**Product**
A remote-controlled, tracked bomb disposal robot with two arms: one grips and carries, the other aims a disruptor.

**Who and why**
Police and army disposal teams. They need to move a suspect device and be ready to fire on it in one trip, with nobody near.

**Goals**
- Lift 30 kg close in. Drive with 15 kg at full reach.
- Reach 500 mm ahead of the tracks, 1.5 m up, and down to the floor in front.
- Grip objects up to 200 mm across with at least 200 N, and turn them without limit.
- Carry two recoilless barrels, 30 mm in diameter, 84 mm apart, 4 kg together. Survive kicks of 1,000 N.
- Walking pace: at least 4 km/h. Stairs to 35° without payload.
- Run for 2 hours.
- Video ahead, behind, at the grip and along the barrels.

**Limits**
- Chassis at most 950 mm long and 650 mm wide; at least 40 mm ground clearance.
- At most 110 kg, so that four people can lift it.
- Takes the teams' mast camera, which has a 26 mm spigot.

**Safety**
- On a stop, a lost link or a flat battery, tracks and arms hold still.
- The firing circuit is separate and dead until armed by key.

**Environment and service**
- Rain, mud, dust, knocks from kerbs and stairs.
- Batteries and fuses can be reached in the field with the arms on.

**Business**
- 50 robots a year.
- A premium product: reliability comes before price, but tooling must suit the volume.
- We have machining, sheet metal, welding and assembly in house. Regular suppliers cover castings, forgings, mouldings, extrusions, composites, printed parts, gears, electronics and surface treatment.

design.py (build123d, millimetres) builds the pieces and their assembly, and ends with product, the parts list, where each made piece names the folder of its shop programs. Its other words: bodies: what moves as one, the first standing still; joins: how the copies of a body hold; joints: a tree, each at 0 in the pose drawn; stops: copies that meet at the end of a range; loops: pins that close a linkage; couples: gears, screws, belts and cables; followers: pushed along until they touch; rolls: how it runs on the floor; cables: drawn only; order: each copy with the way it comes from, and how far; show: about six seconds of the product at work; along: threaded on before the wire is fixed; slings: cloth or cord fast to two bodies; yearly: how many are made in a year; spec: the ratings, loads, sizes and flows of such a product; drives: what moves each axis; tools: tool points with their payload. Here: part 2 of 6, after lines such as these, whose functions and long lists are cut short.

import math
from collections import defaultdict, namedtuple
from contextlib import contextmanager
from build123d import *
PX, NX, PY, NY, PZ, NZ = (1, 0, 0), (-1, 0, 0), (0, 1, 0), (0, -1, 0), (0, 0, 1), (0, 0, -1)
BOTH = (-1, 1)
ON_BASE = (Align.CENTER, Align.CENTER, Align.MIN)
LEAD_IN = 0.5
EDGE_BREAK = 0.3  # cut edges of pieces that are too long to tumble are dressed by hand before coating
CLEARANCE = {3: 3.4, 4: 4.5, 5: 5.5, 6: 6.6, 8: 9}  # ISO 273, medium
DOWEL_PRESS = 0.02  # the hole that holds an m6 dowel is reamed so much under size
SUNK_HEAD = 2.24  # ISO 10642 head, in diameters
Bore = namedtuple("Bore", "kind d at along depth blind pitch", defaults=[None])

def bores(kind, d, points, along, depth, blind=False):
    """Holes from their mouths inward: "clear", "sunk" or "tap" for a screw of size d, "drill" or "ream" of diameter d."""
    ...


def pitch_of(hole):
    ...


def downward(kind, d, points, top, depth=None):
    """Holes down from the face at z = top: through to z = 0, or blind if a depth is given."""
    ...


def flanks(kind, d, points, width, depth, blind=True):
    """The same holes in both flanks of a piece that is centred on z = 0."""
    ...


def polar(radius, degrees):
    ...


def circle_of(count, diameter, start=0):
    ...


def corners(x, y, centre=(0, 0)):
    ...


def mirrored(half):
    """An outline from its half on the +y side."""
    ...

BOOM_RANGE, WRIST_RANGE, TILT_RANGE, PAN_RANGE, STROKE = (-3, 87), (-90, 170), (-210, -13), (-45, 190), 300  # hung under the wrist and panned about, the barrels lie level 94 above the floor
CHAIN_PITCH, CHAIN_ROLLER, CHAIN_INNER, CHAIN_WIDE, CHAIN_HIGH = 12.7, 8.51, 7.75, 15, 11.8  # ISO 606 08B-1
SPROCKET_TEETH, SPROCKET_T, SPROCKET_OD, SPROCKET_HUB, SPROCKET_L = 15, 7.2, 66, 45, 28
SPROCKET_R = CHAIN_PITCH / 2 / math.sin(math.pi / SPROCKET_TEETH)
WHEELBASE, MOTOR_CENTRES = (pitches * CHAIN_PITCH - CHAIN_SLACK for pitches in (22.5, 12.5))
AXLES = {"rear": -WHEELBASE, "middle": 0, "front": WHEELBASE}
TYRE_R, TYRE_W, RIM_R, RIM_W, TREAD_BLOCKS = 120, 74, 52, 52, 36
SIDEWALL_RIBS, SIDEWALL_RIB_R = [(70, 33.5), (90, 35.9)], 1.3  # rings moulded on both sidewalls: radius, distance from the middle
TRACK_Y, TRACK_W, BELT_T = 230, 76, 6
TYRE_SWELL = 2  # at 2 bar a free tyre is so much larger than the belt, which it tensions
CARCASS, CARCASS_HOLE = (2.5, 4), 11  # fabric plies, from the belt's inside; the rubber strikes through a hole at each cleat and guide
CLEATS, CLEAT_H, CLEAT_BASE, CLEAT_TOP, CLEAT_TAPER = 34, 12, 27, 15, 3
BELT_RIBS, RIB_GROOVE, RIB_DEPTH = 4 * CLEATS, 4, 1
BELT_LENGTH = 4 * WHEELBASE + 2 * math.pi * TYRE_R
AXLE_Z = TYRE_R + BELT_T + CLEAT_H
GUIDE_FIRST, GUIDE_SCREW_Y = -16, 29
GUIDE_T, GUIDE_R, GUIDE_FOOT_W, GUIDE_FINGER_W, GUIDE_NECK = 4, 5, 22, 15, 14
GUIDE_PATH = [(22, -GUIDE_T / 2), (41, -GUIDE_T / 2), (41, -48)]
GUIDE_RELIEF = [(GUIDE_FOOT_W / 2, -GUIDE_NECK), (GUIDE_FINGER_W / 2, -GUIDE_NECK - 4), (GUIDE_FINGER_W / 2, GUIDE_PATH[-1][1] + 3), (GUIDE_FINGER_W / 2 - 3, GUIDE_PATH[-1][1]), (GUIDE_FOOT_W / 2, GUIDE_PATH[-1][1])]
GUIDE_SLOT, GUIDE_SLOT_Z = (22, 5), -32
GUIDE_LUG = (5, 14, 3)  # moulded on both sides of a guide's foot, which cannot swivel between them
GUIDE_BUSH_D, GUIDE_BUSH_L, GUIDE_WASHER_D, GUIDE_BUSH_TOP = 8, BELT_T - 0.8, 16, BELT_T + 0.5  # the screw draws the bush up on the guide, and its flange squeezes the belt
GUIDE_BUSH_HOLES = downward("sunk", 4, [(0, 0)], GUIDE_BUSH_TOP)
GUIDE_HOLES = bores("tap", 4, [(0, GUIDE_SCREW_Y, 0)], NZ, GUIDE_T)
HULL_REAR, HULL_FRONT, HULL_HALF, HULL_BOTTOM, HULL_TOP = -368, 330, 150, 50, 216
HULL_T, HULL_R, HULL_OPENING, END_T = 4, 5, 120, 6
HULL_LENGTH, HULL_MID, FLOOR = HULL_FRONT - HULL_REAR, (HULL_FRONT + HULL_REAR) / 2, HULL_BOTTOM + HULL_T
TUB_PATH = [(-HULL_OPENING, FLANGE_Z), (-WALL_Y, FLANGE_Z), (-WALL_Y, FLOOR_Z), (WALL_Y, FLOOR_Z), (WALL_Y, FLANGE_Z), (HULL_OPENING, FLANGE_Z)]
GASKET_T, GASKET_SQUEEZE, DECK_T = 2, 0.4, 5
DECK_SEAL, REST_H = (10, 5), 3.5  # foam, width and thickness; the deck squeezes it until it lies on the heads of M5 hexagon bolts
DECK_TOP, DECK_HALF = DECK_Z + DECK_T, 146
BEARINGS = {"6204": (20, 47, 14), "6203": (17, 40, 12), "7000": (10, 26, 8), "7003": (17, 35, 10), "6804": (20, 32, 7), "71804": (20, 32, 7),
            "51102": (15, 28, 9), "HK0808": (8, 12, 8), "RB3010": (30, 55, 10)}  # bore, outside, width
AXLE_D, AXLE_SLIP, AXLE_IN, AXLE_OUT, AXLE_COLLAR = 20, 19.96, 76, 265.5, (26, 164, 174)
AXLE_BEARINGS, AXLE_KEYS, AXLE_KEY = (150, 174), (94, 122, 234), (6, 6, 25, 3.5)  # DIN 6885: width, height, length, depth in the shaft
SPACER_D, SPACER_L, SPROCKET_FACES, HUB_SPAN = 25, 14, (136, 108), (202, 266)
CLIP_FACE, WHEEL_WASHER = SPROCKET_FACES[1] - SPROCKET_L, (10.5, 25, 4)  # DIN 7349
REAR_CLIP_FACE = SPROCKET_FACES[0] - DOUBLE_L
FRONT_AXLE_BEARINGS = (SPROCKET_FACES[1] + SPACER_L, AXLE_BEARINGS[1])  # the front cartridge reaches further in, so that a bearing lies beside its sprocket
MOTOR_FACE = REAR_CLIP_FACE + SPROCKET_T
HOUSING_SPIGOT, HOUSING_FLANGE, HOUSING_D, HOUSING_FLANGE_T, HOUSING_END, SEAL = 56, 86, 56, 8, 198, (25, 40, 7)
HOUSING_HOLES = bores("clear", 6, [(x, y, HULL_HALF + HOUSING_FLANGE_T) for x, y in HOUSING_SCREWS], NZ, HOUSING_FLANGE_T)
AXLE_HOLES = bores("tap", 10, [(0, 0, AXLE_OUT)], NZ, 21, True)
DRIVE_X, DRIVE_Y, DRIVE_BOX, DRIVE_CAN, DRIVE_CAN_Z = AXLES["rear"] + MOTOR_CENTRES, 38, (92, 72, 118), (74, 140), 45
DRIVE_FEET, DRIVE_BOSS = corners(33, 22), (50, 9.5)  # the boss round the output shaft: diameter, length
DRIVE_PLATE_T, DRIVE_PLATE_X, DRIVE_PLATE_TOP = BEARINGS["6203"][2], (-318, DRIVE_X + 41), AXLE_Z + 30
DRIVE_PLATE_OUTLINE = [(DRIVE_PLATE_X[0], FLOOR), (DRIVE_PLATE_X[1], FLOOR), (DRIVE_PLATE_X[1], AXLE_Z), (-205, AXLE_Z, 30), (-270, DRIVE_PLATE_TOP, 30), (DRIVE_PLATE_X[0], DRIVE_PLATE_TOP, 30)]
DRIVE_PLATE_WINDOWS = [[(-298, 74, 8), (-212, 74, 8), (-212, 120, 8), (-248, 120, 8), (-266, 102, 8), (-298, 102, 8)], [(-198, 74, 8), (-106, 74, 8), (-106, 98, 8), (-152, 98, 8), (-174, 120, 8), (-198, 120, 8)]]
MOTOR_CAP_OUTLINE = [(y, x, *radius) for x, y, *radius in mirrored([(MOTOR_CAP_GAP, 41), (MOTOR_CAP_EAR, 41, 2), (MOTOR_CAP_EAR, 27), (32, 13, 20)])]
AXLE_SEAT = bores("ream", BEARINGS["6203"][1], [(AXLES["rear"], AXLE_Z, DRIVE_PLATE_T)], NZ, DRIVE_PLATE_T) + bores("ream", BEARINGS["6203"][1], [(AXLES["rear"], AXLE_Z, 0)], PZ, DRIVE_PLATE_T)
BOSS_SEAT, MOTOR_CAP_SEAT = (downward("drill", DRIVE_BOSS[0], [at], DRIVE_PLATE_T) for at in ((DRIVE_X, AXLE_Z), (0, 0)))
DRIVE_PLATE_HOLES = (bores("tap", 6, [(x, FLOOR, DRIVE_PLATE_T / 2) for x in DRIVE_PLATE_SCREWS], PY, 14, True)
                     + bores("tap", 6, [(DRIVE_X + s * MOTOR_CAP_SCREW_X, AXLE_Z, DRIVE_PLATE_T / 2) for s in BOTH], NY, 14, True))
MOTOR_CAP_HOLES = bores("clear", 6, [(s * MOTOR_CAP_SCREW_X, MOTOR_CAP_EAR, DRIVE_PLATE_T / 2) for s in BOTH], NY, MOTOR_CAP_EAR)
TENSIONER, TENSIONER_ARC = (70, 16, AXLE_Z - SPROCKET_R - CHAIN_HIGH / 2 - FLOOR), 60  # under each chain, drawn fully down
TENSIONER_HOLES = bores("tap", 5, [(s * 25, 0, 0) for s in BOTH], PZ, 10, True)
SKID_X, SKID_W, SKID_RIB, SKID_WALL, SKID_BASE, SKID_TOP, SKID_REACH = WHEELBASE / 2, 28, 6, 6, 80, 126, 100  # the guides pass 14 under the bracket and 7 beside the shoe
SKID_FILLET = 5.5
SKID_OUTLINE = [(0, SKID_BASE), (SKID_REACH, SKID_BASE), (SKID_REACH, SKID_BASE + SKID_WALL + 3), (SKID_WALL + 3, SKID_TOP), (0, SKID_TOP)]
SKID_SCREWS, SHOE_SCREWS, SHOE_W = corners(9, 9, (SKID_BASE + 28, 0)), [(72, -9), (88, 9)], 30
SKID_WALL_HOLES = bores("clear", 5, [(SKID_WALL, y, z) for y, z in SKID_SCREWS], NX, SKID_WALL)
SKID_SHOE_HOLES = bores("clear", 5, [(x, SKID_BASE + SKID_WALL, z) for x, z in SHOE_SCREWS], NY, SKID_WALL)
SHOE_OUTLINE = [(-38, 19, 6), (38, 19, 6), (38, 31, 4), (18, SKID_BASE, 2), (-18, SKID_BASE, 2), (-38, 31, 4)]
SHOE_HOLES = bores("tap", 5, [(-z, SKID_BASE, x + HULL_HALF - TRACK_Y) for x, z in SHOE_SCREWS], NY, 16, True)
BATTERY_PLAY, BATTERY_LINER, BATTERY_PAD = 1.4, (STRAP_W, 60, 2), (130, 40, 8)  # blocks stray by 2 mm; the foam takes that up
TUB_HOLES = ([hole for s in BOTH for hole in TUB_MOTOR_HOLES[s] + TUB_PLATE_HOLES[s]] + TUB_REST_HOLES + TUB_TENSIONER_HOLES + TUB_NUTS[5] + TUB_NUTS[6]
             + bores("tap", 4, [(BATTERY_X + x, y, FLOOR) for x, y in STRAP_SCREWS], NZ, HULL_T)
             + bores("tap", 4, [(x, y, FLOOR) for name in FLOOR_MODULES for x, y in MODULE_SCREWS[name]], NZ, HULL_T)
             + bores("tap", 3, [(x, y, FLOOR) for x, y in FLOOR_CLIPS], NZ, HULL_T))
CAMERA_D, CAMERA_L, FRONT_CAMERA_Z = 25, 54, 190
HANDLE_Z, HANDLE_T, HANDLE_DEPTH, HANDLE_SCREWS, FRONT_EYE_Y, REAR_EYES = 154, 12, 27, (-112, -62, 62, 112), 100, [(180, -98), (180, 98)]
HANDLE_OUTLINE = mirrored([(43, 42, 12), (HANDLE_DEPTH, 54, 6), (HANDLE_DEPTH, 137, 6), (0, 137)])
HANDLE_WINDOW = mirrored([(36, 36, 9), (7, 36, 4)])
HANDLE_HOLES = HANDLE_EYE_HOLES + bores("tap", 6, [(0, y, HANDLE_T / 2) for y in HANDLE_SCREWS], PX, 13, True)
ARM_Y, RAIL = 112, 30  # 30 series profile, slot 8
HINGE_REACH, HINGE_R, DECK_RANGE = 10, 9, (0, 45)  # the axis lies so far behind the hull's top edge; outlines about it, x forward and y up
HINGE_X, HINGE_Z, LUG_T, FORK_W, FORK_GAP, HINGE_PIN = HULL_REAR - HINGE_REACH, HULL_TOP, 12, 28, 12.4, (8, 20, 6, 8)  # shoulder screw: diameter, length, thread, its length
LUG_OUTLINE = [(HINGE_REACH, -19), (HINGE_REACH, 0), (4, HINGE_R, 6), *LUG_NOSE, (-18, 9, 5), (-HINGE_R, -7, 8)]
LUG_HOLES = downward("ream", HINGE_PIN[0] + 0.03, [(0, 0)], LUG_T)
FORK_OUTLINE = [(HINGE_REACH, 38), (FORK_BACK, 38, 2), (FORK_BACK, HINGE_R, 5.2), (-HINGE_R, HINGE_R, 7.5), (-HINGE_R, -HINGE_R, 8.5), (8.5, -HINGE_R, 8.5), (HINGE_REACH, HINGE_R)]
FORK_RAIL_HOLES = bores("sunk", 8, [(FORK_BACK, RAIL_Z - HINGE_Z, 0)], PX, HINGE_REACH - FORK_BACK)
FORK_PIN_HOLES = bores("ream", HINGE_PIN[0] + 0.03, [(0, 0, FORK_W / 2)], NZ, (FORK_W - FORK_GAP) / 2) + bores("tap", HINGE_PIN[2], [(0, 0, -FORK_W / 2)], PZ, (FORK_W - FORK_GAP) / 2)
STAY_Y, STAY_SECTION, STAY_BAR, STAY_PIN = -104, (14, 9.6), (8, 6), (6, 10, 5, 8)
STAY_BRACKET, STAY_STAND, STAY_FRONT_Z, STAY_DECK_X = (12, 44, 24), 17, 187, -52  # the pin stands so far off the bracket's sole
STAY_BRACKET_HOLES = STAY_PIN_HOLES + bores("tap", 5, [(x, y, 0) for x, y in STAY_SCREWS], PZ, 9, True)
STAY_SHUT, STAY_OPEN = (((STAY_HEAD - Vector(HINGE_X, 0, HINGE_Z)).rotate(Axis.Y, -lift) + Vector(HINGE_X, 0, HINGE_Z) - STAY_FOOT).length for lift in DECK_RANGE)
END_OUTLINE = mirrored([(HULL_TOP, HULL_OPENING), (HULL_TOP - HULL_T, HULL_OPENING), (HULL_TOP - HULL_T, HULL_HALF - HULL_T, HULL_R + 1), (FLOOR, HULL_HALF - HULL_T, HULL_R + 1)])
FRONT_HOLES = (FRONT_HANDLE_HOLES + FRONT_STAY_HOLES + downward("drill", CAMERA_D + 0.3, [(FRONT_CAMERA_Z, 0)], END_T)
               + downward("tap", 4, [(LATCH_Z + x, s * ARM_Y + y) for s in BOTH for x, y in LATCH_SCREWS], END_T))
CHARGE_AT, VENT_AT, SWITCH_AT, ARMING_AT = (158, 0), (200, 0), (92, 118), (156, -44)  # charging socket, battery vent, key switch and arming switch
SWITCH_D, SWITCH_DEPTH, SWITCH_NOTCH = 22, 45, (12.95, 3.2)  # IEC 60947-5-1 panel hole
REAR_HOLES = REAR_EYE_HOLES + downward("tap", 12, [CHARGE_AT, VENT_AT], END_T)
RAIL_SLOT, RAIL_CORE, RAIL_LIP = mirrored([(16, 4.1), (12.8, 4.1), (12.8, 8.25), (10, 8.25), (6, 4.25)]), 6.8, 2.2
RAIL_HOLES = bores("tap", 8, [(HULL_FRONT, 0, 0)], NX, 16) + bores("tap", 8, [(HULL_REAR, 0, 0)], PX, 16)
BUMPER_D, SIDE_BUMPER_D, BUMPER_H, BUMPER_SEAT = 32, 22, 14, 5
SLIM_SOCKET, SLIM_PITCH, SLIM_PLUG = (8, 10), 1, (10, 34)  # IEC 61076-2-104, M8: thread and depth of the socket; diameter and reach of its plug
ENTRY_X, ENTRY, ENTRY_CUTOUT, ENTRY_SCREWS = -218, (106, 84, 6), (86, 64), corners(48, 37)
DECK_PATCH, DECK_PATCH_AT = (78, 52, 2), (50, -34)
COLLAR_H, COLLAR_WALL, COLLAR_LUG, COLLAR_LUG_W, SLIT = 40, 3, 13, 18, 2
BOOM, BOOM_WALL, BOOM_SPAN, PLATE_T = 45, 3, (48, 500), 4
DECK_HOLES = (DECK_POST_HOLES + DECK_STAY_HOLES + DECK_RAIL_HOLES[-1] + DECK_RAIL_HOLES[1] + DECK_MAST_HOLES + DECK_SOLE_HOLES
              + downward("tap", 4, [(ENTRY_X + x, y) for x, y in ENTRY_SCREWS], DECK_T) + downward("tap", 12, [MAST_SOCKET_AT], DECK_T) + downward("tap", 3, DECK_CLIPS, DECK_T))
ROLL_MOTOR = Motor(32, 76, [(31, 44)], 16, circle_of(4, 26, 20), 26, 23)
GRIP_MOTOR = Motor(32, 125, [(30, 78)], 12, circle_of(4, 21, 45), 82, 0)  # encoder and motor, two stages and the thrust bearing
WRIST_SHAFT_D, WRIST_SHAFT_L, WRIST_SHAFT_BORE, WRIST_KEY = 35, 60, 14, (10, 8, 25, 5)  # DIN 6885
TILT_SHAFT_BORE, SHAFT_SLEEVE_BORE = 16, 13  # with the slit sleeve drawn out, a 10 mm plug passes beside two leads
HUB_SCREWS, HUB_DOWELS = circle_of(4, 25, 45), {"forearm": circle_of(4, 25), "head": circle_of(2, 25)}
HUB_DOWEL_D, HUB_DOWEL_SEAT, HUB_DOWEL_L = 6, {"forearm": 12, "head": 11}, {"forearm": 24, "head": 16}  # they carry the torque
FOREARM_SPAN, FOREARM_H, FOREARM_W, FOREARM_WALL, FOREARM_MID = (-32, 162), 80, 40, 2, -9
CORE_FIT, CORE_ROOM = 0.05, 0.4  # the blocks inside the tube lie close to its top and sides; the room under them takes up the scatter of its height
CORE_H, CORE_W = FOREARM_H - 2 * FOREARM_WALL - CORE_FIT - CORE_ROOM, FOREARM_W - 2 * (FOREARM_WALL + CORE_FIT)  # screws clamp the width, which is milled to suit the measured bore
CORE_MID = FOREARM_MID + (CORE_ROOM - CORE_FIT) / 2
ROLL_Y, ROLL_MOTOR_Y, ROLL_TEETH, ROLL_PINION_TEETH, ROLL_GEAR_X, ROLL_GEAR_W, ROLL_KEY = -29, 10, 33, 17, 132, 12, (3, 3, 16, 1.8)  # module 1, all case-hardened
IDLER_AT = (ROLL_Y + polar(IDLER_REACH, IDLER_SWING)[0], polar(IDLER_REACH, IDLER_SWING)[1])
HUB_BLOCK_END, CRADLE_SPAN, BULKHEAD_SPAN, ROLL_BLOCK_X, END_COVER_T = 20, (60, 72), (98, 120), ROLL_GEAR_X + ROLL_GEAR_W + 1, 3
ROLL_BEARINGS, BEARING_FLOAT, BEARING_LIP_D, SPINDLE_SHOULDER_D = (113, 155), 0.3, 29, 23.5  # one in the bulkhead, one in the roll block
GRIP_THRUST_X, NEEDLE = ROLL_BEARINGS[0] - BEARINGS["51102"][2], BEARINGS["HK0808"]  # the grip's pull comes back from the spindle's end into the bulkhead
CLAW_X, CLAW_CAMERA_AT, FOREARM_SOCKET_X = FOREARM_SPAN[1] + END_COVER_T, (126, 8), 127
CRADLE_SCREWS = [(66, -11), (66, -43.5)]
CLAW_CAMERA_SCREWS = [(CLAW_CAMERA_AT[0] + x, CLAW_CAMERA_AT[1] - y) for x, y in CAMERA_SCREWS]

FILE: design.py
END_COVER_SCREWS, WIRE_WAYS, WIRE_WAY_D = [(24, 0), (-12, 13.5), (-12, -13.5), (-43.5, 14), (-43.5, -14)], [(-43, -14), (-11, -13.5)], 5
FOREARM_HUB_HOLES = flanks("clear", 5, HUB_SCREWS, FOREARM_W, FOREARM_WALL, False)
FOREARM_NEAR_HOLES = bores("clear", 3, [(x, y, FOREARM_W / 2) for x, y in CRADLE_SCREWS], NZ, FOREARM_WALL)
BULKHEAD_THREADS, ROLL_BLOCK_THREADS = (bores("tap", 4, [(x, y, CORE_W / 2)], NZ, 7.5, True) + bores("tap", 4, [(top_x, CORE_MID + CORE_H / 2, -3)], NY, 7.5, True)
                                        for x, y, top_x in ((103, -10, 113), (149, -15, 149)))
FOREARM_BLOCK_HOLES = [Bore("clear", h.d, tuple(p - a * (FOREARM_WALL + CORE_FIT) for p, a in zip(h.at, h.along)), h.along, FOREARM_WALL, False) for h in BULKHEAD_THREADS + ROLL_BLOCK_THREADS]
BOSS_D, BOSS_H, LEAD_SLEEVE = 22, 12, (9, 12.1, -1.5, 7.5)  # the sleeve lines the hole behind the socket
WAY_SLEEVE = (4.1, WIRE_WAY_D + 0.1, -12.5, 0.5)  # lines a lead's way through bulkhead and cradle
BOSS_HOLES = downward("tap", 12, [(0, 0)], BOSS_H)
FOREARM_SOCKET_HOLES = bores("drill", 12.5, [(FOREARM_SOCKET_X, FOREARM_MID - FOREARM_H / 2, 0)], PY, FOREARM_WALL)
FOREARM_HOLES = (FOREARM_HUB_HOLES + FOREARM_NEAR_HOLES + FOREARM_BLOCK_HOLES + FOREARM_SOCKET_HOLES
                 + bores("clear", 4, [(x, y, -FOREARM_W / 2) for x, y in CLAW_CAMERA_SCREWS], PZ, FOREARM_WALL)
                 + bores("clear", HUB_DOWEL_D, [(x, y, FOREARM_W / 2) for x, y in HUB_DOWELS["forearm"]], NZ, FOREARM_WALL))
HUB_BLOCK_HOLES = (bores("clear", 5, [(x, y, CORE_W / 2) for x, y in HUB_SCREWS], NZ, CORE_W)
                   + bores("ream", HUB_DOWEL_D + 0.03, [(x, y, CORE_W / 2) for x, y in HUB_DOWELS["forearm"]], NZ, HUB_DOWEL_L["forearm"] - HUB_DOWEL_SEAT["forearm"] - 1, True))
HUB_BLOCK_ROOM = (31, 49)  # for the tail of the grip motor: diameter, depth
CRADLE_WAYS, BULKHEAD_WAYS = (bores("drill", WIRE_WAY_D, [(front, y, z) for y, z in WIRE_WAYS], NX, front - back) for back, front in (CRADLE_SPAN, BULKHEAD_SPAN))
CRADLE_HOLES = bores("tap", 3, [(x, y, CORE_W / 2) for x, y in CRADLE_SCREWS], NZ, 5, True) + CRADLE_WAYS
ROLL_MOTOR_HOLES, GRIP_MOTOR_HOLES = (bores("sunk", 3, [(x, at + y, z) for y, z in motor.screws], NX, x - BULKHEAD_SPAN[0])
                                      for x, at, motor in ((BULKHEAD_SPAN[1], ROLL_MOTOR_Y, ROLL_MOTOR), (GRIP_THRUST_X, ROLL_Y, GRIP_MOTOR)))
BULKHEAD_NEEDLE_HOLES = bores("ream", NEEDLE[1] - DOWEL_PRESS, [(BULKHEAD_SPAN[1], *IDLER_AT)], NX, NEEDLE[2] + 0.5, True)
BLOCK_NEEDLE_HOLES = bores("ream", NEEDLE[1] - DOWEL_PRESS, [(ROLL_BLOCK_X, *IDLER_AT), (ROLL_BLOCK_X, ROLL_MOTOR_Y, 0)], PX, NEEDLE[2] + 0.5, True)
BULKHEAD_HOLES = (ROLL_MOTOR_HOLES + GRIP_MOTOR_HOLES + BULKHEAD_THREADS + BULKHEAD_NEEDLE_HOLES + BULKHEAD_WAYS + bores("tap", 4, [(*CLAW_CAMERA_SCREWS[0], -CORE_W / 2)], PZ, 10.5, True)
                  + [Bore("ream", motor.pilot, (x, at, 0), NX, x - BULKHEAD_SPAN[0], False) for x, at, motor in ((BULKHEAD_SPAN[1], ROLL_MOTOR_Y, ROLL_MOTOR), (GRIP_THRUST_X, ROLL_Y, GRIP_MOTOR))])
ROLL_BLOCK_HOLES = (ROLL_BLOCK_THREADS + BLOCK_NEEDLE_HOLES + bores("tap", 4, [(*CLAW_CAMERA_SCREWS[1], -CORE_W / 2)], PZ, 10.5, True)
                    + bores("tap", 3, [(FOREARM_SPAN[1], y, z) for y, z in END_COVER_SCREWS], NX, 6, True))
END_COVER_HOLES = downward("sunk", 3, END_COVER_SCREWS, END_COVER_T)

# ---- Claw: origin on the roll axis at the forearm's end, x toward the tips
OUTER_PIVOT, INNER_PIVOT, CRANK_PIN, FINGER = (56, 75), (57, 56), (36, 20), (120, -13)
OUTER_TIP, INNER_TIP = ((x + FINGER[0], y + FINGER[1]) for x, y in (OUTER_PIVOT, INNER_PIVOT))
LINK_T, PALM_GAP, FINGER_PIN, CRANK_DOWEL, TIP_PIN, TIP_THREAD = 8, 18.6, (6, 26), (5, 18), (5, 12), (4, 4)
PALM_OUTLINE = mirrored([(21, 0), (21, 26, 30), (33, 49, 20), (46, 55, 4), (56, 46, 6), (68, 52, 8), (68, 82, 12), (48, 86, 20), (16, 62, 50), (1, 35, 50), (1, 0)])
PALM_SLOTS, PALM_SCREWS = [((12, 34), (18, 46)), ((29, 58), (42, 69))], [(9, -16), (9, 16)]
PALM_HOLES = downward("clear", 5, PALM_SCREWS, PLATE_T) + downward("ream", FINGER_PIN[0] - DOWEL_PRESS, [(x, s * y) for x, y in (OUTER_PIVOT, INNER_PIVOT) for s in BOTH], PLATE_T)
OUTER_OUTLINE = [(49.5, 69, 6), (98, 73, 150), (181, 54.5, 6), (184, 67.5, 6), (99, 85.5, 160), (49, 81.5, 6)]
INNER_OUTLINE = [(30, 14, 5.5), (42, 14, 5.5), (44, 32, 22), (80, 54, 70), (182, 35.5, 6), (185, 48.5, 6), (98, 65.5, 120), (52, 63, 12), (30, 38, 30)]
INNER_WINDOW = ((73, 55), (79, 56), 6)  # slot: middle, one end, width
OUTER_HOLES = (downward("ream", FINGER_PIN[0] + 0.03, [OUTER_PIVOT], LINK_T) + downward("ream", TIP_PIN[0] + 0.03, [OUTER_TIP], LINK_T)
               + downward("drill", 5, [(70, 76.5), (92, 77.5), (115, 75.3), (138, 70.3), (161, 65.5)], LINK_T))
INNER_LINK_HOLES = (downward("ream", FINGER_PIN[0] + 0.03, [INNER_PIVOT], LINK_T) + downward("ream", TIP_PIN[0] + 0.03, [INNER_TIP], LINK_T)
                    + downward("ream", CRANK_DOWEL[0] - DOWEL_PRESS, [CRANK_PIN], LINK_T) + downward("drill", 5, [(107, 56), (131, 51.5), (155, 47)], LINK_T) + downward("drill", 8, [(43, 40)], LINK_T))
LINK_END_PLAY = 0.6  # the links keep the rolled plate's thickness, which strays by 0.35
TIP_W, TIP_FORK, TIP_FORK_END, TIP_FACE, TIP_END = 16, LINK_T + LINK_END_PLAY, 190, 36, 248
TIP_PAD = (54, TIP_W, 3)  # rubber, bonded in a rebate of the gripping face
TIP_OUTLINE = [(169, TIP_FACE + 1, 3), (TIP_END - TIP_PAD[0] - 6, TIP_FACE + 1), (TIP_END - TIP_PAD[0] - 2, TIP_FACE + TIP_PAD[2], 6.5), (TIP_END, TIP_FACE + TIP_PAD[2]), (TIP_END, 49, 3), (212, 51, 60), (181, 70, 8), (169, 70, 5)]
SPOT_FACE_D, SPOT_FACE_DEPTH = 9, 0.5  # a tip pin seats on its shoulder with its head clear, so that it cannot pinch the link
TIP_PIN_HOLES = bores("ream", TIP_PIN[0] + 0.03, [(*p, TIP_W / 2 - SPOT_FACE_DEPTH) for p in (OUTER_TIP, INNER_TIP)], NZ, (TIP_W - TIP_FORK) / 2 - SPOT_FACE_DEPTH)
TIP_HOLES = TIP_PIN_HOLES + bores("tap", 4, [(*p, -TIP_W / 2) for p in (OUTER_TIP, INNER_TIP)], PZ, (TIP_W - TIP_FORK) / 2)
FINGER_SPACER = (FINGER_PIN[0] + 0.1, 12, (PALM_GAP - LINK_T - LINK_END_PLAY) / 2)
SPINDLE_D, SPINDLE_REAR, SPINDLE_HEAD_D, SPINDLE_HEAD, PUSH_ROD_D = 20, ROLL_BEARINGS[0] - 2.5 - CLAW_X, 46, (1, 16), 13
SPINDLE_HOLES = bores("tap", 5, [(PALM_GAP / 2, y, x) for x, y in PALM_SCREWS], NX, PALM_GAP)
ROLL_KEY_Z = ROLL_GEAR_X + ROLL_GEAR_W - CLAW_X
CROSSHEAD, CROSSHEAD_WEB, CROSSHEAD_SLOT, GRIP_RANGE = (12, 70, 18), 15.6, (13.8, 29), (-9.9, 31.7)
CROSSHEAD_HOLES = bores("tap", 12, [(CROSSHEAD[0] / 2, 0, 0)], NX, CROSSHEAD[0])
PUSH_ROD_L, PUSH_ROD_NUT, PUSH_ROD_BORE = 66, 18, 8.4  # behind the crosshead

# ---- Tool head: origin on the tilt axis, x along the barrels, y along the pan axis
HEAD_PLATE_T, HEAD_BOX_X, HEAD_BOX_Y, HEAD_ROOM_Y, HEAD_BOX_END, PAN_X = 5, (-149, -33), (60, 113), (69, 105), 4, -110
HEAD_HEEL = [(HEAD_BOX_X[0], 47, 2), (-133, 47, 2)]
HEAD_BOX_OUTLINE = [*HEAD_HEEL, (-130, HEAD_BOX_Y[0], 8.5), (-52, HEAD_BOX_Y[0], 2), (HEAD_BOX_X[1], 73, 2), (HEAD_BOX_X[1], HEAD_BOX_Y[1], 2), (HEAD_BOX_X[0], HEAD_BOX_Y[1], 2)]
HEAD_OUTLINE = [(2, -44, 26), (38, 6, 26), (HEAD_BOX_X[1], 56, 6), (HEAD_BOX_X[1], HEAD_BOX_Y[1], 2), (HEAD_BOX_X[0], HEAD_BOX_Y[1], 2), *HEAD_HEEL, (-130, 56, 1)]
HEAD_WINDOW = [(-38, 3, 5), (-14, 32, 5), (-46, 57, 5), (-114, 57, 3)]
HEAD_FLUTES, HEAD_FLUTE = [(-118, 85), (-89, 85)], (26, 8, 1)  # in both faces, so that one plate serves both sides: length, width, depth
HEAD_SCREWS = [(x, 64.5) for x in (-139, -111, -83, -55)] + [(x, 109) for x in (-143, -74, -42)]
HEAD_PLATE_HOLES = (downward("clear", 4, HEAD_SCREWS, HEAD_PLATE_T) + downward("clear", 5, HUB_SCREWS, HEAD_PLATE_T)
                    + downward("ream", HUB_DOWEL_D + 0.03, HUB_DOWELS["head"], HEAD_PLATE_T) + downward("drill", TILT_SHAFT_BORE, [(0, 0)], HEAD_PLATE_T))
PAN_HOUSING_D, PAN_HOUSING_H, PAN_SCREWS, PAN_MOTOR_SCREWS = 76, 17, corners(22, 23.5), corners(17, 13)
PAN_MOTOR_HOLES = bores("sunk", 4, [(PAN_X + x, HEAD_BOX_Y[1], z) for x, z in PAN_MOTOR_SCREWS], NY, HEAD_BOX_Y[1] - HEAD_ROOM_Y[1])
HEAD_SOCKET_HOLES = [Bore("tap", SLIM_SOCKET[0], (HEAD_BOX_X[1], 90, 20), NX, HEAD_BOX_END, False, SLIM_PITCH)]
HEAD_BOX_HOLES = (PAN_MOTOR_HOLES + HEAD_SOCKET_HOLES + flanks("tap", 4, HEAD_SCREWS, WRIST_SHAFT_L, 8.5)
                  + bores("tap", 4, [(PAN_X + x, HEAD_BOX_Y[1], z) for x, z in PAN_SCREWS], NY, HEAD_BOX_Y[1] - HEAD_ROOM_Y[1])
                  + bores("drill", BEARING_LIP_D, [(PAN_X, HEAD_BOX_Y[1], 0)], NY, HEAD_BOX_Y[1] - HEAD_ROOM_Y[1]))
PAN_HOUSING_HOLES = downward("sunk", 4, PAN_SCREWS, PAN_HOUSING_H)
PAN_BEARING_Z, PAN_LIP_D, PAN_SHOULDER_D, PAN_CLIP_GROOVE = 4, 47, 37, (28.6, 1.6)  # crossed rollers, good for 170 N m of tilt; DIN 471 for a 30 mm shaft
PAN_HOUSING_GAP = 0.3  # over the head box, so that the housing's screws squeeze the bearing's outer ring onto the spacer
PAN_STOP_R, PAN_STOP, PAN_STOP_SEAT = 33, (5, 12), 12  # a dowel in the housing meets two under the table
PAN_STOP_TURN, PAN_PIN_TURN = 180 + sum(PAN_RANGE) / 2, 180 - (PAN_RANGE[1] - PAN_RANGE[0]) / 2 - 2 * math.degrees(math.asin(PAN_STOP[0] / 2 / PAN_STOP_R))
PAN_STOP_HOLES = downward("ream", PAN_STOP[0] - DOWEL_PRESS, [polar(PAN_STOP_R, PAN_STOP_TURN)], PAN_HOUSING_H, PAN_STOP_SEAT)
PAN_FLANGE_D, PAN_FLANGE, PAN_TAIL, TABLE_SCREWS = 46, (15, 25), -4, circle_of(4, 32, 45)
TABLE_T, CLAMP_X, CLAMP_L, AIM_CAMERA_Z = 6, 81, 62, 17
OUTLET_BOX, OUTLET_X, OUTLET_SCREWS, OUTLET_POSTS, OUTLET_POST = (44, 42, 20), 36, [(-17, -16), (17, 16)], corners(7, 13), (9, 14)  # a pair of binding posts for each barrel
OUTLET_HOLES = downward("clear", 4, OUTLET_SCREWS, OUTLET_BOX[2])
TABLE_OUTLINE = mirrored([(CLAMP_X + CLAMP_L, 62, 3), (CLAMP_X - 12, 62, 10), (-27, 13, 20)])
CLAMP_HALF, CLAMP_H, BARREL_D, BARREL_AT, CLAMP_SLIT_Z, KNOB_Y, KNOB_X = 69, 64, 30, (42, 43), 49, 62.5, 12
CLAMP_WEB = 36
CLAMP_OUTLINE = [(-62, 0), (62, 0), (CLAMP_HALF, 14, 6), (CLAMP_HALF, CLAMP_H, 2), (21, CLAMP_H, 14), (21, CLAMP_WEB, 8.5), (-21, CLAMP_WEB, 8.5), (-21, CLAMP_H, 14), (-CLAMP_HALF, CLAMP_H, 2), (-CLAMP_HALF, 14, 6)]
CLAMP_SCREWS, LASER_SCREWS, LASER = corners(20, 24, (CLAMP_L / 2, 0)), [(28, 21), (52, 21)], (16, 96, 36)  # laser: diameter, length, height on the clamp
CLAMP_BACK_HOLES = bores("tap", 4, [(0, s * 61, 28) for s in BOTH], PX, 7.5, True)  # accessory threads, closed by screws
CLAMP_HOLES = (CLAMP_BACK_HOLES + bores("ream", BARREL_D, [(0, s * BARREL_AT[0], BARREL_AT[1]) for s in BOTH], PX, CLAMP_L) + bores("drill", 18, [(0, s * 46, 14) for s in BOTH], PX, CLAMP_L)
               + bores("ream", CAMERA_D, [(0, 0, AIM_CAMERA_Z)], PX, CLAMP_L) + bores("tap", 4, [(CLAMP_L / 2, 0, CLAMP_WEB)], NZ, CLAMP_WEB - AIM_CAMERA_Z - CAMERA_D / 2 + 1)
               + bores("tap", 5, [(x, y, 0) for x, y in CLAMP_SCREWS], PZ, 10, True)
               + bores("clear", 6, [(KNOB_X, s * KNOB_Y, CLAMP_H) for s in BOTH], NZ, CLAMP_H - CLAMP_SLIT_Z - SLIT / 2)
               + bores("tap", 6, [(KNOB_X, s * KNOB_Y, CLAMP_SLIT_Z - SLIT / 2) for s in BOTH], NZ, 14, True)
               + bores("tap", 4, [(x, -CLAMP_HALF, z) for x, z in LASER_SCREWS], PY, 8, True))
TABLE_SPINDLE_HOLES = downward("sunk", 4, TABLE_SCREWS, TABLE_T)
TABLE_CLAMP_HOLES = bores("clear", 5, [(CLAMP_X + x, y, 0) for x, y in CLAMP_SCREWS], PZ, TABLE_T)
TABLE_PIN_HOLES = downward("ream", PAN_STOP[0] - DOWEL_PRESS, [polar(PAN_STOP_R, s * PAN_PIN_TURN) for s in BOTH], TABLE_T)
TABLE_HOLES = TABLE_PIN_HOLES + TABLE_SPINDLE_HOLES + TABLE_CLAMP_HOLES + downward("tap", 4, [(OUTLET_X + x, y) for x, y in OUTLET_SCREWS], TABLE_T)


# ======== Sketches and features that several pieces share

def outline(points, plane=Plane.XY):
    """A closed outline through corners, rounded where a corner has a radius."""
    flat = [p[:2] for p in points]
    area = sum(a[0] * b[1] - a[1] * b[0] for a, b in zip(flat, flat[1:] + flat[:1]))
    with BuildSketch(plane) as sketch:
        Polygon(*(flat if area > 0 else flat[::-1]), align=None)
        for x, y, radius in (p for p in points if len(p) == 3):
            fillet(sketch.vertices().sort_by_distance((x, y, 0))[0], radius)
    return sketch.sketch


def section(points):
    """Half the section (radius, z) of a round piece."""
    return outline(points, Plane.XZ)


def stepped(steps, bore=0, lead=LEAD_IN):
    """Half section of steps (diameter, from, to), with lead-ins at both ends and in the bore."""
    points = [(d / 2, z) for d, z0, z1 in steps for z in (z0, z1)]
    (r0, z0), (r1, z1) = points[0], points[-1]
    outside = [(r0 - lead, z0), (r0, z0 + lead), *points[1:-1], (r1, z1 - lead), (r1 - lead, z1)]
    r = bore / 2
    return outside + ([(r + lead, z1), (r, z1 - lead), (r, z0 + lead), (r + lead, z0)] if bore else [(0, z1), (0, z0)])


def ring(bore, outside, z0, z1):
    return section([(bore / 2, z0), (outside / 2, z0), (outside / 2, z1), (bore / 2, z1)])


def folded(path, thickness, radius):
    """The section (y, z) of a sheet that is bent square along its middle line."""
    points = [Vector(p) for p in path]
    ways = [(b - a).normalized() for a, b in zip(points, points[1:])]
    sides = {1: [], -1: []}
    for p, before, after in zip(points, ways[:1] + ways, ways + ways[-1:]):
        turn = round(before.cross(after).Z)
        out = Vector(PZ).cross(before + after if turn else before) * thickness / 2
        for s, side in sides.items():
            q = p + out * s
            side.append((q.X, q.Y, radius + thickness * (s != turn)) if turn else (q.X, q.Y))
    return outline(sides[1] + sides[-1][::-1], Plane.YZ)


def block(xs, ys, zs, mode=Mode.ADD):
    """A box between two values on each axis; one number is a size about zero."""
    spans = [v if isinstance(v, tuple) else (-v / 2, v / 2) for v in (xs, ys, zs)]
    with Locations(tuple((a + b) / 2 for a, b in spans)):
        Box(*(abs(b - a) for a, b in spans), mode=mode)


def rod(d, at, along, length, mode=Mode.ADD):
    with Locations(Plane(at, z_dir=along)):
        Cylinder(d / 2, length, align=ON_BASE, mode=mode)


def cut_edges(piece, axis):
    """The edges of an extrusion's two end faces."""
    return piece.faces().filter_by(axis).edges()


def drill_size(hole):
    """The drill that opens a hole, and how deep its full diameter goes."""
    if hole.kind == "tap":
        return round(hole.d - pitch_of(hole) + 0.01, 1), hole.depth + 2 * pitch_of(hole) * hole.blind
    if hole.kind == "ream":
        return (round(round(hole.d, 1) - 0.15, 2) if hole.d <= 13.1 else round(hole.d) - 0.25), hole.depth + hole.blind
    return (hole.d if hole.kind == "drill" else CLEARANCE[hole.d]), hole.depth


def drill(holes):
    """Cuts holes in the piece being built; blind ones end in the drill's point, reamed seats have a lead-in."""
    cutters = []
    for hole in holes:
        core, deep = drill_size(hole)
        r = (hole.d if hole.kind in ("tap", "ream") else core) / 2
        mouth = SUNK_HEAD * hole.d / 2 if hole.kind == "sunk" else r + (0.3 if hole.kind == "ream" else 0)
        points = [(0, 0), (mouth, 0)] + [(r, mouth - r)] * (mouth > r) + [(r, hole.depth)]
        if hole.blind and deep > hole.depth:
            points += [(core / 2, hole.depth), (core / 2, deep)]
        points.append((0, deep + 0.3 * core * hole.blind))
        cutters.append(Plane(hole.at, z_dir=hole.along) * Solid.revolve(section(points).face(), 360, Axis.Z))
    add(cutters, mode=Mode.SUBTRACT)


def keyseat(shaft_d, key, z):
    """A DIN 6885 seat on the +x side of a shaft along z."""
    width, _, length, depth = key
    with BuildSketch(Plane((shaft_d / 2 - depth, 0, z), x_dir=PZ, z_dir=PX)) as seat:
        SlotOverall(length, width)
    return seat.sketch


def hub_keyway(shaft_d, key):
    """Width of a hub's keyway, and its floor from the axis."""
    return key[0], shaft_d / 2 + key[1] - key[3] + 0.3


def keyway(size, zs):
    block((0, size[1]), size[0], zs, Mode.SUBTRACT)


def tooth_half_angle(count, module, backlash, r):
    """Half the angle that an involute tooth of 20 degrees takes up at a radius."""
    pitch, pressure = module * count / 2, math.radians(20)
    roll = math.acos(min(pitch * math.cos(pressure) / r, 1))
    return math.degrees(math.pi / 2 / count - backlash / 2 / pitch + math.tan(pressure) - pressure - math.tan(roll) + roll)


def meshed(turn, count, next_count, toward):
    """The turn of the next gear, which lies in the direction toward."""
    return toward + 180 + (180 + (toward - turn) * count) / next_count


def teeth(count, module=1, backlash=0.08):
    """Involute teeth, one of them on +x."""
    pitch = module * count / 2
    base, tip, root = pitch * math.cos(math.radians(20)), pitch + module, pitch - 1.25 * module

    def half_angle(r):
        return tooth_half_angle(count, module, backlash, r)

    radii = (max(base, root), pitch, tip)
    with BuildSketch() as sketch:
        with BuildLine():
            for k in range(count):
                at = k * 360 / count
                for s in BOTH:
                    ThreePointArc(*(polar(r, at + s * half_angle(r)) for r in radii))
                    if base > root:
                        Line(polar(root, at + s * half_angle(root)), polar(base, at + s * half_angle(base)))
                Line(polar(tip, at - half_angle(tip)), polar(tip, at + half_angle(tip)))
                Line(polar(root, at + half_angle(root)), polar(root, at + 360 / count - half_angle(root)))
        make_face()
    return sketch.sketch


def on_belt(run):
    """The place on the belt's inside, so far forward of the top middle: x along the belt, z outward."""
    half = BELT_LENGTH / 2
    lower, run = divmod((run + WHEELBASE) % BELT_LENGTH, half)
    wrap = math.degrees(max(run - 2 * WHEELBASE, 0) / TYRE_R)
    return Rot(0, 180 * lower, 0) * Pos(min(run - WHEELBASE, WHEELBASE), 0, 0) * Rot(0, wrap, 0) * Pos(0, 0, TYRE_R)


def point(frame, *at):
    return tuple(round(v, 4) for v in (frame * Pos(*at)).position)


def way(frame, along):
    return tuple(round(v, 6) for v in (frame * Pos(*along)).position - frame.position)


def place(at=(0, 0, 0), z=PZ, x=None):
    return Location(Plane(at, x_dir=x, z_dir=z))


GUIDE_PLACES = [on_belt(GUIDE_FIRST + 2 * k * BELT_LENGTH / CLEATS) * Rot(0, 0, turn) for turn in (0, 180) for k in range(CLEATS // 2)]
CLEAT_PLACES = [on_belt(GUIDE_FIRST + (k + 0.5) * BELT_LENGTH / CLEATS) for k in range(CLEATS)]
TRACK_HOLES = [Bore("drill", GUIDE_BUSH_D, point(p, 0, GUIDE_SCREW_Y, BELT_T + 0.2), way(p, NZ), BELT_T + 0.4, False) for p in GUIDE_PLACES]


# ======== Running gear

def make_track_carcass():
    with BuildPart() as carcass:
        with BuildSketch(Plane.XZ):
            SlotCenterToCenter(2 * WHEELBASE, 2 * (TYRE_R + CARCASS[1]))
            SlotCenterToCenter(2 * WHEELBASE, 2 * (TYRE_R + CARCASS[0]), mode=Mode.SUBTRACT)
        extrude(amount=TRACK_W / 2, both=True)
        with Locations(*CLEAT_PLACES, *(at * Pos(0, GUIDE_SCREW_Y, 0) for at in GUIDE_PLACES)):
            Cylinder(CARCASS_HOLE / 2, BELT_T, align=ON_BASE, mode=Mode.SUBTRACT)
    return carcass.part


def cleated_belt():
    """Rubber and carcass as they leave the mould."""
    with BuildPart() as belt:
        with BuildSketch(Plane.XZ):
            SlotCenterToCenter(2 * WHEELBASE, 2 * (TYRE_R + BELT_T))
            SlotCenterToCenter(2 * WHEELBASE, 2 * TYRE_R, mode=Mode.SUBTRACT)
        extrude(amount=TRACK_W / 2, both=True)
        with BuildPart(mode=Mode.PRIVATE) as cleat:
            extrude(outline([(-CLEAT_BASE / 2 - 1, -2), (CLEAT_BASE / 2 + 1, -2), (CLEAT_TOP / 2, CLEAT_H), (-CLEAT_TOP / 2, CLEAT_H)], Plane.XZ), TRACK_W / 2, both=True)
            for s in BOTH:
                extrude(outline([(s * TRACK_W / 2, 1), (s * TRACK_W / 2, CLEAT_H), (s * (TRACK_W / 2 - CLEAT_TAPER), CLEAT_H)], Plane.YZ), CLEAT_BASE, both=True, mode=Mode.SUBTRACT)
        with Locations(*(at * Pos(0, 0, BELT_T) for at in CLEAT_PLACES)):
            add(cleat.part)
        with Locations(*(on_belt(GUIDE_FIRST + (k + 0.5) * BELT_LENGTH / BELT_RIBS) for k in range(BELT_RIBS))):
            Box(RIB_GROOVE, TRACK_W, 2 * RIB_DEPTH, mode=Mode.SUBTRACT)
        long, wide, high = GUIDE_LUG
        with Locations(*(at * Pos(s * (GUIDE_FOOT_W + long) / 2, (TRACK_W - wide) / 2, -high) for at in GUIDE_PLACES for s in BOTH)):
            Box(long, wide, high + RIB_DEPTH + 0.2, align=ON_BASE)
    return belt.part


def make_track():
    belt, carcass = cleated_belt(), make_track_carcass()
    with BuildPart() as track:
        add(belt)
        add(carcass, mode=Mode.SUBTRACT)
        drill(TRACK_HOLES)
    return track.part

def make_track_guide():
    with BuildPart() as guide:
        extrude(folded(GUIDE_PATH, GUIDE_T, GUIDE_R), GUIDE_FOOT_W / 2, both=True)
        for s in BOTH:
            extrude(outline([(s * x, z) for x, z in GUIDE_RELIEF], Plane.XZ), TRACK_W, both=True, mode=Mode.SUBTRACT)
        with BuildSketch(Plane.XZ), Locations((0, GUIDE_SLOT_Z)):
            SlotOverall(*GUIDE_SLOT, rotation=90)
        extrude(amount=TRACK_W, both=True, mode=Mode.SUBTRACT)
        drill(GUIDE_HOLES)
    return guide.part


GUIDE_BUSH_SECTION = stepped([(GUIDE_BUSH_D, 0, GUIDE_BUSH_L), (GUIDE_WASHER_D, GUIDE_BUSH_L, GUIDE_BUSH_TOP)], lead=0.3)


def make_guide_bush():
    with BuildPart() as bush:
        revolve(section(GUIDE_BUSH_SECTION), Axis.Z)
        drill(GUIDE_BUSH_HOLES)
    return bush.part


def make_tyre():
    with BuildPart() as tyre:
        revolve(section(mirrored([(TYRE_R + TYRE_SWELL, 13, 8), (107, TYRE_W / 2 - 3, 14), (86, TYRE_W / 2 + 0.5, 40), (66, TYRE_W / 2 - 4, 10), (60, RIM_W / 2), (RIM_R, RIM_W / 2)])), Axis.Z)
        with BuildSketch(Plane.XZ), Locations(*mirrored(SIDEWALL_RIBS)):
            Circle(SIDEWALL_RIB_R)
        revolve(axis=Axis.Z)
        with BuildPart(mode=Mode.PRIVATE) as notch:
            extrude(section([(124, 8), (118, 8), (103, 30), (96, 33), (95, 40), (124, 40)]), 2.5, both=True)
        with Locations(*(Rot(0, 0, (k + flip / 360) * 360 / TREAD_BLOCKS) * Rot(flip, 0, 0) for k in range(TREAD_BLOCKS) for flip in (0, 180))):
            add(notch.part, mode=Mode.SUBTRACT)
    return tyre.part


def make_rim():
    hub = tuple(z - TRACK_Y for z in HUB_SPAN)
    with BuildPart() as rim:
        revolve(section(mirrored([(RIM_R, RIM_W / 2), (60, RIM_W / 2), (61, RIM_W / 2 + 4, 1.5), (RIM_R - 1, RIM_W / 2 + 3, 2), (RIM_R - 3, 17, 2), (43, 15, 2), (39, 3, 4), (12, 3)])), Axis.Z)
        rod(30, (0, 0, hub[0]), PZ, hub[1] - hub[0])
        with BuildSketch(), PolarLocations(27, 4, 20):  # bolts that join the rim's halves
            RegularPolygon(6, 6)
        extrude(amount=9, both=True)
        rod(7, (*polar(45, 65), 12), (*polar(-0.5, 65), 1), 20)  # tyre valve
        Hole(AXLE_D / 2)
        keyway(hub_keyway(AXLE_D, AXLE_KEY), hub)
    return rim.part


AXLE_WHEEL_END = [(AXLE_D + 0.01, AXLE_COLLAR[2], HUB_SPAN[0] - SPACER_L), (AXLE_SLIP, HUB_SPAN[0] - SPACER_L, AXLE_OUT)]
AXLE_STEPS = [(AXLE_D + 0.01, AXLE_BEARINGS[0], AXLE_COLLAR[1]), AXLE_COLLAR, *AXLE_WHEEL_END]
FRONT_JOURNAL = (AXLE_D + 0.01, FRONT_AXLE_BEARINGS[0], FRONT_AXLE_BEARINGS[0] + BEARINGS["6204"][2])
REAR_JOURNAL = (BEARINGS["6203"][0] + 0.01, AXLE_IN, AXLE_IN + BEARINGS["6203"][2])
AXLE_SECTION = stepped([(AXLE_SLIP, AXLE_IN, AXLE_BEARINGS[0]), *AXLE_STEPS])
REAR_AXLE_SECTION = stepped([REAR_JOURNAL, (AXLE_SLIP, REAR_JOURNAL[2], AXLE_BEARINGS[0]), *AXLE_STEPS])
FRONT_AXLE_SECTION = stepped([(AXLE_SLIP, AXLE_IN, FRONT_JOURNAL[1]), FRONT_JOURNAL, (AXLE_COLLAR[0], FRONT_JOURNAL[2], AXLE_COLLAR[2]), *AXLE_WHEEL_END])
CLIP_GROOVE = (19, 1.3)  # DIN 471 for a 20 mm shaft


def stub_axle(half_section, clip_face, keys):
    with BuildPart() as axle:
        revolve(section(half_section), Axis.Z)
        revolve(ring(CLIP_GROOVE[0], AXLE_D + 2, clip_face - CLIP_GROOVE[1], clip_face), Axis.Z, mode=Mode.SUBTRACT)
        for z in keys:
            extrude(keyseat(AXLE_D, AXLE_KEY, z), AXLE_D, mode=Mode.SUBTRACT)
        drill(AXLE_HOLES)
    return axle.part


def make_axle():
    return stub_axle(AXLE_SECTION, CLIP_FACE, AXLE_KEYS)


def make_rear_axle():
    return stub_axle(REAR_AXLE_SECTION, REAR_CLIP_FACE, AXLE_KEYS[1:])


def make_front_axle():
    return stub_axle(FRONT_AXLE_SECTION, CLIP_FACE, AXLE_KEYS[::2])


SPACER_SECTION = stepped([(SPACER_D, 0, SPACER_L)], AXLE_D + 0.1)


def make_axle_spacer():
    with BuildPart() as spacer:
        revolve(section(SPACER_SECTION), Axis.Z)
    return spacer.part


HOUSING_LIP, SEAT_R, SEAT_END = 4, BEARINGS["6204"][1] / 2, AXLE_BEARINGS[1] + BEARINGS["6204"][2]  # the lip beyond the inner bearing holds the circlip
BORE_GROOVE = (49.5, 1.85)  # DIN 472 for a 47 mm bore


def housing_section(clip_face):
    start = clip_face - HOUSING_LIP
    return (stepped([(HOUSING_SPIGOT - 0.2, start, HULL_HALF), (HOUSING_FLANGE, HULL_HALF, HULL_HALF + HOUSING_FLANGE_T), (HOUSING_D, HULL_HALF + HOUSING_FLANGE_T, HOUSING_END)])[:-2]
            + [(SEAL[1] / 2 + LEAD_IN, HOUSING_END), (SEAL[1] / 2, HOUSING_END - LEAD_IN), (SEAL[1] / 2, SEAT_END), (SEAT_R, SEAT_END), (SEAT_R, start + LEAD_IN), (SEAT_R + LEAD_IN, start)])


def axle_housing(clip_face):
    with BuildPart() as housing:
        revolve(section(housing_section(clip_face)), Axis.Z)
        revolve(ring(SEAL[1], BORE_GROOVE[0], clip_face - BORE_GROOVE[1], clip_face), Axis.Z, mode=Mode.SUBTRACT)
        drill(HOUSING_HOLES)
    return housing.part


def make_axle_housing():
    return axle_housing(AXLE_BEARINGS[0])


def make_front_axle_housing():
    return axle_housing(FRONT_AXLE_BEARINGS[0])


def make_sprocket(length, rows, holes):
    with BuildPart() as sprocket:
        with BuildSketch(*(Plane.XY.offset(z) for z in rows)):
            Circle(SPROCKET_OD / 2)
            with PolarLocations(SPROCKET_R, SPROCKET_TEETH):
                Circle(CHAIN_ROLLER / 2 + 0.05, mode=Mode.SUBTRACT)
                Polygon((-1.8, -3.9), (5, -7.2), (5, 7.2), (-1.8, 3.9), align=None, mode=Mode.SUBTRACT)
        extrude(amount=-SPROCKET_T)
        rod(SPROCKET_HUB, (0, 0, 0), NZ, length)
        Hole(AXLE_D / 2)
        keyway(hub_keyway(AXLE_D, AXLE_KEY), (-length, 0))
        drill(holes)
    return sprocket.part


def make_roller_chain(centres):
    run, wrap, rollers = round(2 * centres / CHAIN_PITCH) / 2, SPROCKET_TEETH / 2, []
    for k in range(round(2 * (run + wrap))):
        lower, s = divmod(k, run + wrap)
        x, y = polar(SPROCKET_R, 90 - max(s - run, 0) * 360 / SPROCKET_TEETH)
        x += min(s, run) * centres / run
        rollers.append((centres - x, -y) if lower else (x, y))
    with BuildPart() as chain:
        with BuildSketch(Plane.XY.offset(CHAIN_INNER / 2), Plane.XY.offset(-CHAIN_WIDE / 2)), Locations((centres / 2, 0)):  # link plates as bands
            SlotCenterToCenter(centres, 2 * SPROCKET_R + CHAIN_HIGH)
            SlotCenterToCenter(centres, 2 * SPROCKET_R - CHAIN_HIGH, mode=Mode.SUBTRACT)
        extrude(amount=(CHAIN_WIDE - CHAIN_INNER) / 2)
        with Locations(*rollers):
            Cylinder(CHAIN_ROLLER / 2, CHAIN_INNER)
    return chain.part


def make_chain_tensioner():
    long, wide, high = TENSIONER
    with BuildPart() as tensioner:  # body, jack screw and arched slide as one piece
        with BuildSketch(Plane.XZ):
            Rectangle(long, high, align=(Align.CENTER, Align.MIN))
            with Locations((0, high - 0.1 - TENSIONER_ARC)):
                Circle(TENSIONER_ARC, mode=Mode.INTERSECT)
        extrude(amount=wide / 2, both=True)
        drill(TENSIONER_HOLES)
    return tensioner.part


def make_drive_gearmotor(side):
    with BuildPart() as motor:
        Box(*DRIVE_BOX, align=ON_BASE)
        fillet(motor.edges().filter_by(Axis.Y).group_by(Axis.Z)[-1], 30)
        rod(DRIVE_CAN[0], (-DRIVE_BOX[0] / 2, 0, DRIVE_CAN_Z), NX, DRIVE_CAN[1])
        rod(DRIVE_CAN[0] - 10, (-DRIVE_BOX[0] / 2 - DRIVE_CAN[1], 0, DRIVE_CAN_Z), NX, 32)  # brake
        rod(DRIVE_BOSS[0], (0, side * DRIVE_BOX[1] / 2, AXLE_Z - FLOOR), (0, side, 0), DRIVE_BOSS[1])
        rod(SPACER_D + 0.1, (0, -DRIVE_BOX[1], AXLE_Z - FLOOR), PY, 2 * DRIVE_BOX[1], Mode.SUBTRACT)
        drill(DRIVE_HOLES)
    return motor.part


DRIVE_HOLES = bores("tap", 8, [(x, y, 0) for x, y in DRIVE_FEET], PZ, 18, True)


def make_drive_shaft():
    with BuildPart() as shaft:
        revolve(section(stepped([(SPACER_D, DRIVE_Y - 30, MOTOR_FACE - SPROCKET_L), (AXLE_D, MOTOR_FACE - SPROCKET_L, MOTOR_FACE)])), Axis.Z)
        extrude(keyseat(AXLE_D, AXLE_KEY, MOTOR_FACE - SPROCKET_L / 2), AXLE_KEY[1])
    return shaft.part


def make_drive_plate():
    with BuildPart() as plate:
        extrude(outline(DRIVE_PLATE_OUTLINE), DRIVE_PLATE_T)
        for window in DRIVE_PLATE_WINDOWS:
            extrude(outline(window), DRIVE_PLATE_T, mode=Mode.SUBTRACT)
        drill(AXLE_SEAT[:1] + BOSS_SEAT + DRIVE_PLATE_HOLES)
        drill(AXLE_SEAT[1:])  # a lead-in on both faces, so that one plate serves both sides
    return plate.part


def make_motor_cap():
    with BuildPart() as cap:
        extrude(outline(MOTOR_CAP_OUTLINE), DRIVE_PLATE_T)
        drill(MOTOR_CAP_SEAT + MOTOR_CAP_HOLES)
    return cap.part


def make_skid_bracket():
    pocket = [(SKID_WALL, SKID_BASE + SKID_WALL, SKID_FILLET), (SKID_REACH + 10, SKID_BASE + SKID_WALL), (SKID_REACH + 10, SKID_TOP + 10), (SKID_WALL, SKID_TOP + 10)]
    with BuildPart() as bracket:
        extrude(outline(SKID_OUTLINE), SKID_W / 2, both=True)
        for s in BOTH:
            extrude(outline(pocket, Plane.XY.offset(s * SKID_RIB / 2)), s * SKID_W, mode=Mode.SUBTRACT)
        drill(SKID_WALL_HOLES + SKID_SHOE_HOLES)
    return bracket.part


def make_skid_shoe():
    with BuildPart() as shoe:
        extrude(outline(SHOE_OUTLINE), SHOE_W / 2, both=True)
        drill(SHOE_HOLES)
    return shoe.part


# ======== Hull and deck

def make_hull_tub():
    with BuildPart() as tub:
        extrude(Pos(HULL_REAR, 0, 0) * folded(TUB_PATH, HULL_T, HULL_R), HULL_LENGTH)
        lips = tub.edges().filter_by(Axis.X).group_by(lambda e: round(abs(e.center().Y)))[0]
        chamfer(cut_edges(tub, Axis.X) + lips, EDGE_BREAK)
        with BuildSketch(Plane.XZ), Locations(*((x, AXLE_Z) for x in AXLES.values())):
            Circle(HOUSING_SPIGOT / 2)
        extrude(amount=HULL_HALF, both=True, mode=Mode.SUBTRACT)
        drill(TUB_HOLES)
    return tub.part


def make_front_plate():
    with BuildPart() as plate:
        extrude(outline(END_OUTLINE), END_T)
        drill(FRONT_HOLES)
    return plate.part


def make_rear_plate():
    with BuildPart() as plate:
        extrude(outline(END_OUTLINE), END_T)
        with BuildSketch(), Locations(SWITCH_AT, ARMING_AT):
            Circle(SWITCH_D / 2 + 0.2)
            Rectangle(*SWITCH_NOTCH, align=(Align.MIN, Align.CENTER))
        extrude(amount=END_T, mode=Mode.SUBTRACT)
        drill(REAR_HOLES)
    return plate.part


def make_handle():
    with BuildPart() as handle:
        extrude(outline(HANDLE_OUTLINE), HANDLE_T)
        extrude(outline(HANDLE_WINDOW), HANDLE_T, mode=Mode.SUBTRACT)
        drill(HANDLE_HOLES)
    return handle.part


def make_deck_gasket():
    with BuildPart() as gasket:
        with BuildSketch(), Locations((HULL_MID, 0)):
            RectangleRounded(HULL_LENGTH, 2 * (HULL_OPENING + DECK_SEAL[0]), 3)
            RectangleRounded(HULL_LENGTH - 2 * END_T, 2 * HULL_OPENING, 3, mode=Mode.SUBTRACT)
        extrude(amount=DECK_SEAL[1])
    return gasket.part


def make_deck():
    with BuildPart() as deck:
        with BuildSketch():
            with Locations((HULL_MID, 0)):
                RectangleRounded(HULL_LENGTH, 2 * DECK_HALF, 4)
            with Locations((ENTRY_X, 0)):
                RectangleRounded(*ENTRY_CUTOUT, 4, mode=Mode.SUBTRACT)
        extrude(amount=DECK_T)
        chamfer(cut_edges(deck, Axis.Z), EDGE_BREAK)
        drill(DECK_HOLES)
    return deck.part


def make_pad(size):
    with BuildPart() as pad:
        with BuildSketch():
            RectangleRounded(*size[:2], 2)
        extrude(amount=size[2])
    return pad.part


def make_battery_pad():
    return make_pad(BATTERY_PAD)


def make_battery_liner():
    return make_pad(BATTERY_LINER)


def make_deck_patch():
    return make_pad(DECK_PATCH)


def make_rail():
    with BuildPart() as rail:
        with BuildSketch(Plane.YZ.offset(HULL_REAR)):
            RectangleRounded(RAIL, RAIL, 2)
            slot = outline(RAIL_SLOT)
            with PolarLocations(0, 4):
                add(slot, mode=Mode.SUBTRACT)
            Circle(RAIL_CORE / 2, mode=Mode.SUBTRACT)
        extrude(amount=HULL_LENGTH)
        chamfer(cut_edges(rail, Axis.X), EDGE_BREAK)
        drill(RAIL_HOLES)
    return rail.part


SLOT_NUT_HOLES = bores("tap", 6, [(0, 0, -0.7)], NZ, 7)


def make_slot_nut():
    with BuildPart() as nut:  # z = 0 is the rail's face
        extrude(outline([(y, -z) for z, y in mirrored([(0.7, 3.9), (RAIL_LIP, 3.9), (RAIL_LIP, 7), (4.7, 7), (7.7, 4)])], Plane.YZ), 8, both=True)
        drill(SLOT_NUT_HOLES)
    return nut.part


def make_bumper(d=BUMPER_D, high=BUMPER_H, screw_d=6):
    hole = screw_d / 2 + 0.2
    with BuildPart() as bumper:
        revolve(section([(hole, 0), (d / 2, 0), (d / 2 - 0.5, high, 3), (screw_d, high, 1), (screw_d, BUMPER_SEAT), (hole, BUMPER_SEAT)]), Axis.Z)
    return bumper.part


def make_tow_eye():
    with BuildPart() as eye:
        revolve(section(stepped([(6, -12, 0), (15, 0, 5)])), Axis.Z)
        with Locations((0, 0, 16)):
            Torus(12, 3, rotation=(90, 0, 0))
    return eye.part


def make_hinge_lug():
    with BuildPart() as lug:
        extrude(outline(LUG_OUTLINE), LUG_T)
        drill(LUG_HOLES)
    return lug.part


def make_hinge_fork():
    with BuildPart() as fork:
        extrude(outline(FORK_OUTLINE), FORK_W / 2, both=True)
        slit(2 * HINGE_REACH, 2 * HINGE_REACH, FORK_GAP)
        drill(FORK_RAIL_HOLES + FORK_PIN_HOLES)
    return fork.part


def make_stay_bracket():
    with BuildPart() as bracket:
        Box(*STAY_BRACKET, align=ON_BASE)
        drill(STAY_BRACKET_HOLES)
    return bracket.part


STAY_EYE, STAY_GLAND, STAY_SLIDER = STAY_SECTION[0] / 2, STAY_SHUT - 16, STAY_BAR[0] + 2


def make_stay_tube():
    with BuildPart() as tube:  # z along the stay from its foot pin; the catch that drops in at full length is left out
        block(*STAY_SECTION, (-STAY_EYE, STAY_GLAND + 6))
        block(STAY_SLIDER + 0.2, STAY_BAR[1] + 0.2, (STAY_EYE, STAY_GLAND), Mode.SUBTRACT)
        block(STAY_BAR[0] + 0.2, STAY_BAR[1] + 0.2, (STAY_GLAND, STAY_SHUT), Mode.SUBTRACT)
        rod(STAY_PIN[0] + 0.1, (0, -STAY_EYE, 0), PY, 2 * STAY_EYE, Mode.SUBTRACT)
    return tube.part


def make_stay_bar():
    with BuildPart() as bar:
        block(STAY_SLIDER, STAY_BAR[1], (2 * STAY_EYE, STAY_GLAND + STAY_SHUT - STAY_OPEN))
        block(*STAY_BAR, (2 * STAY_EYE, STAY_SHUT))
        block(*STAY_SECTION, (STAY_SHUT - STAY_EYE, STAY_SHUT + STAY_EYE))
        rod(STAY_PIN[0] + 0.1, (0, -STAY_EYE, STAY_SHUT), PY, 2 * STAY_EYE, Mode.SUBTRACT)
    return bar.part


LATCH_BASE_W, LATCH_LEVER_W, BAIL_HALF = 14, 17, 11
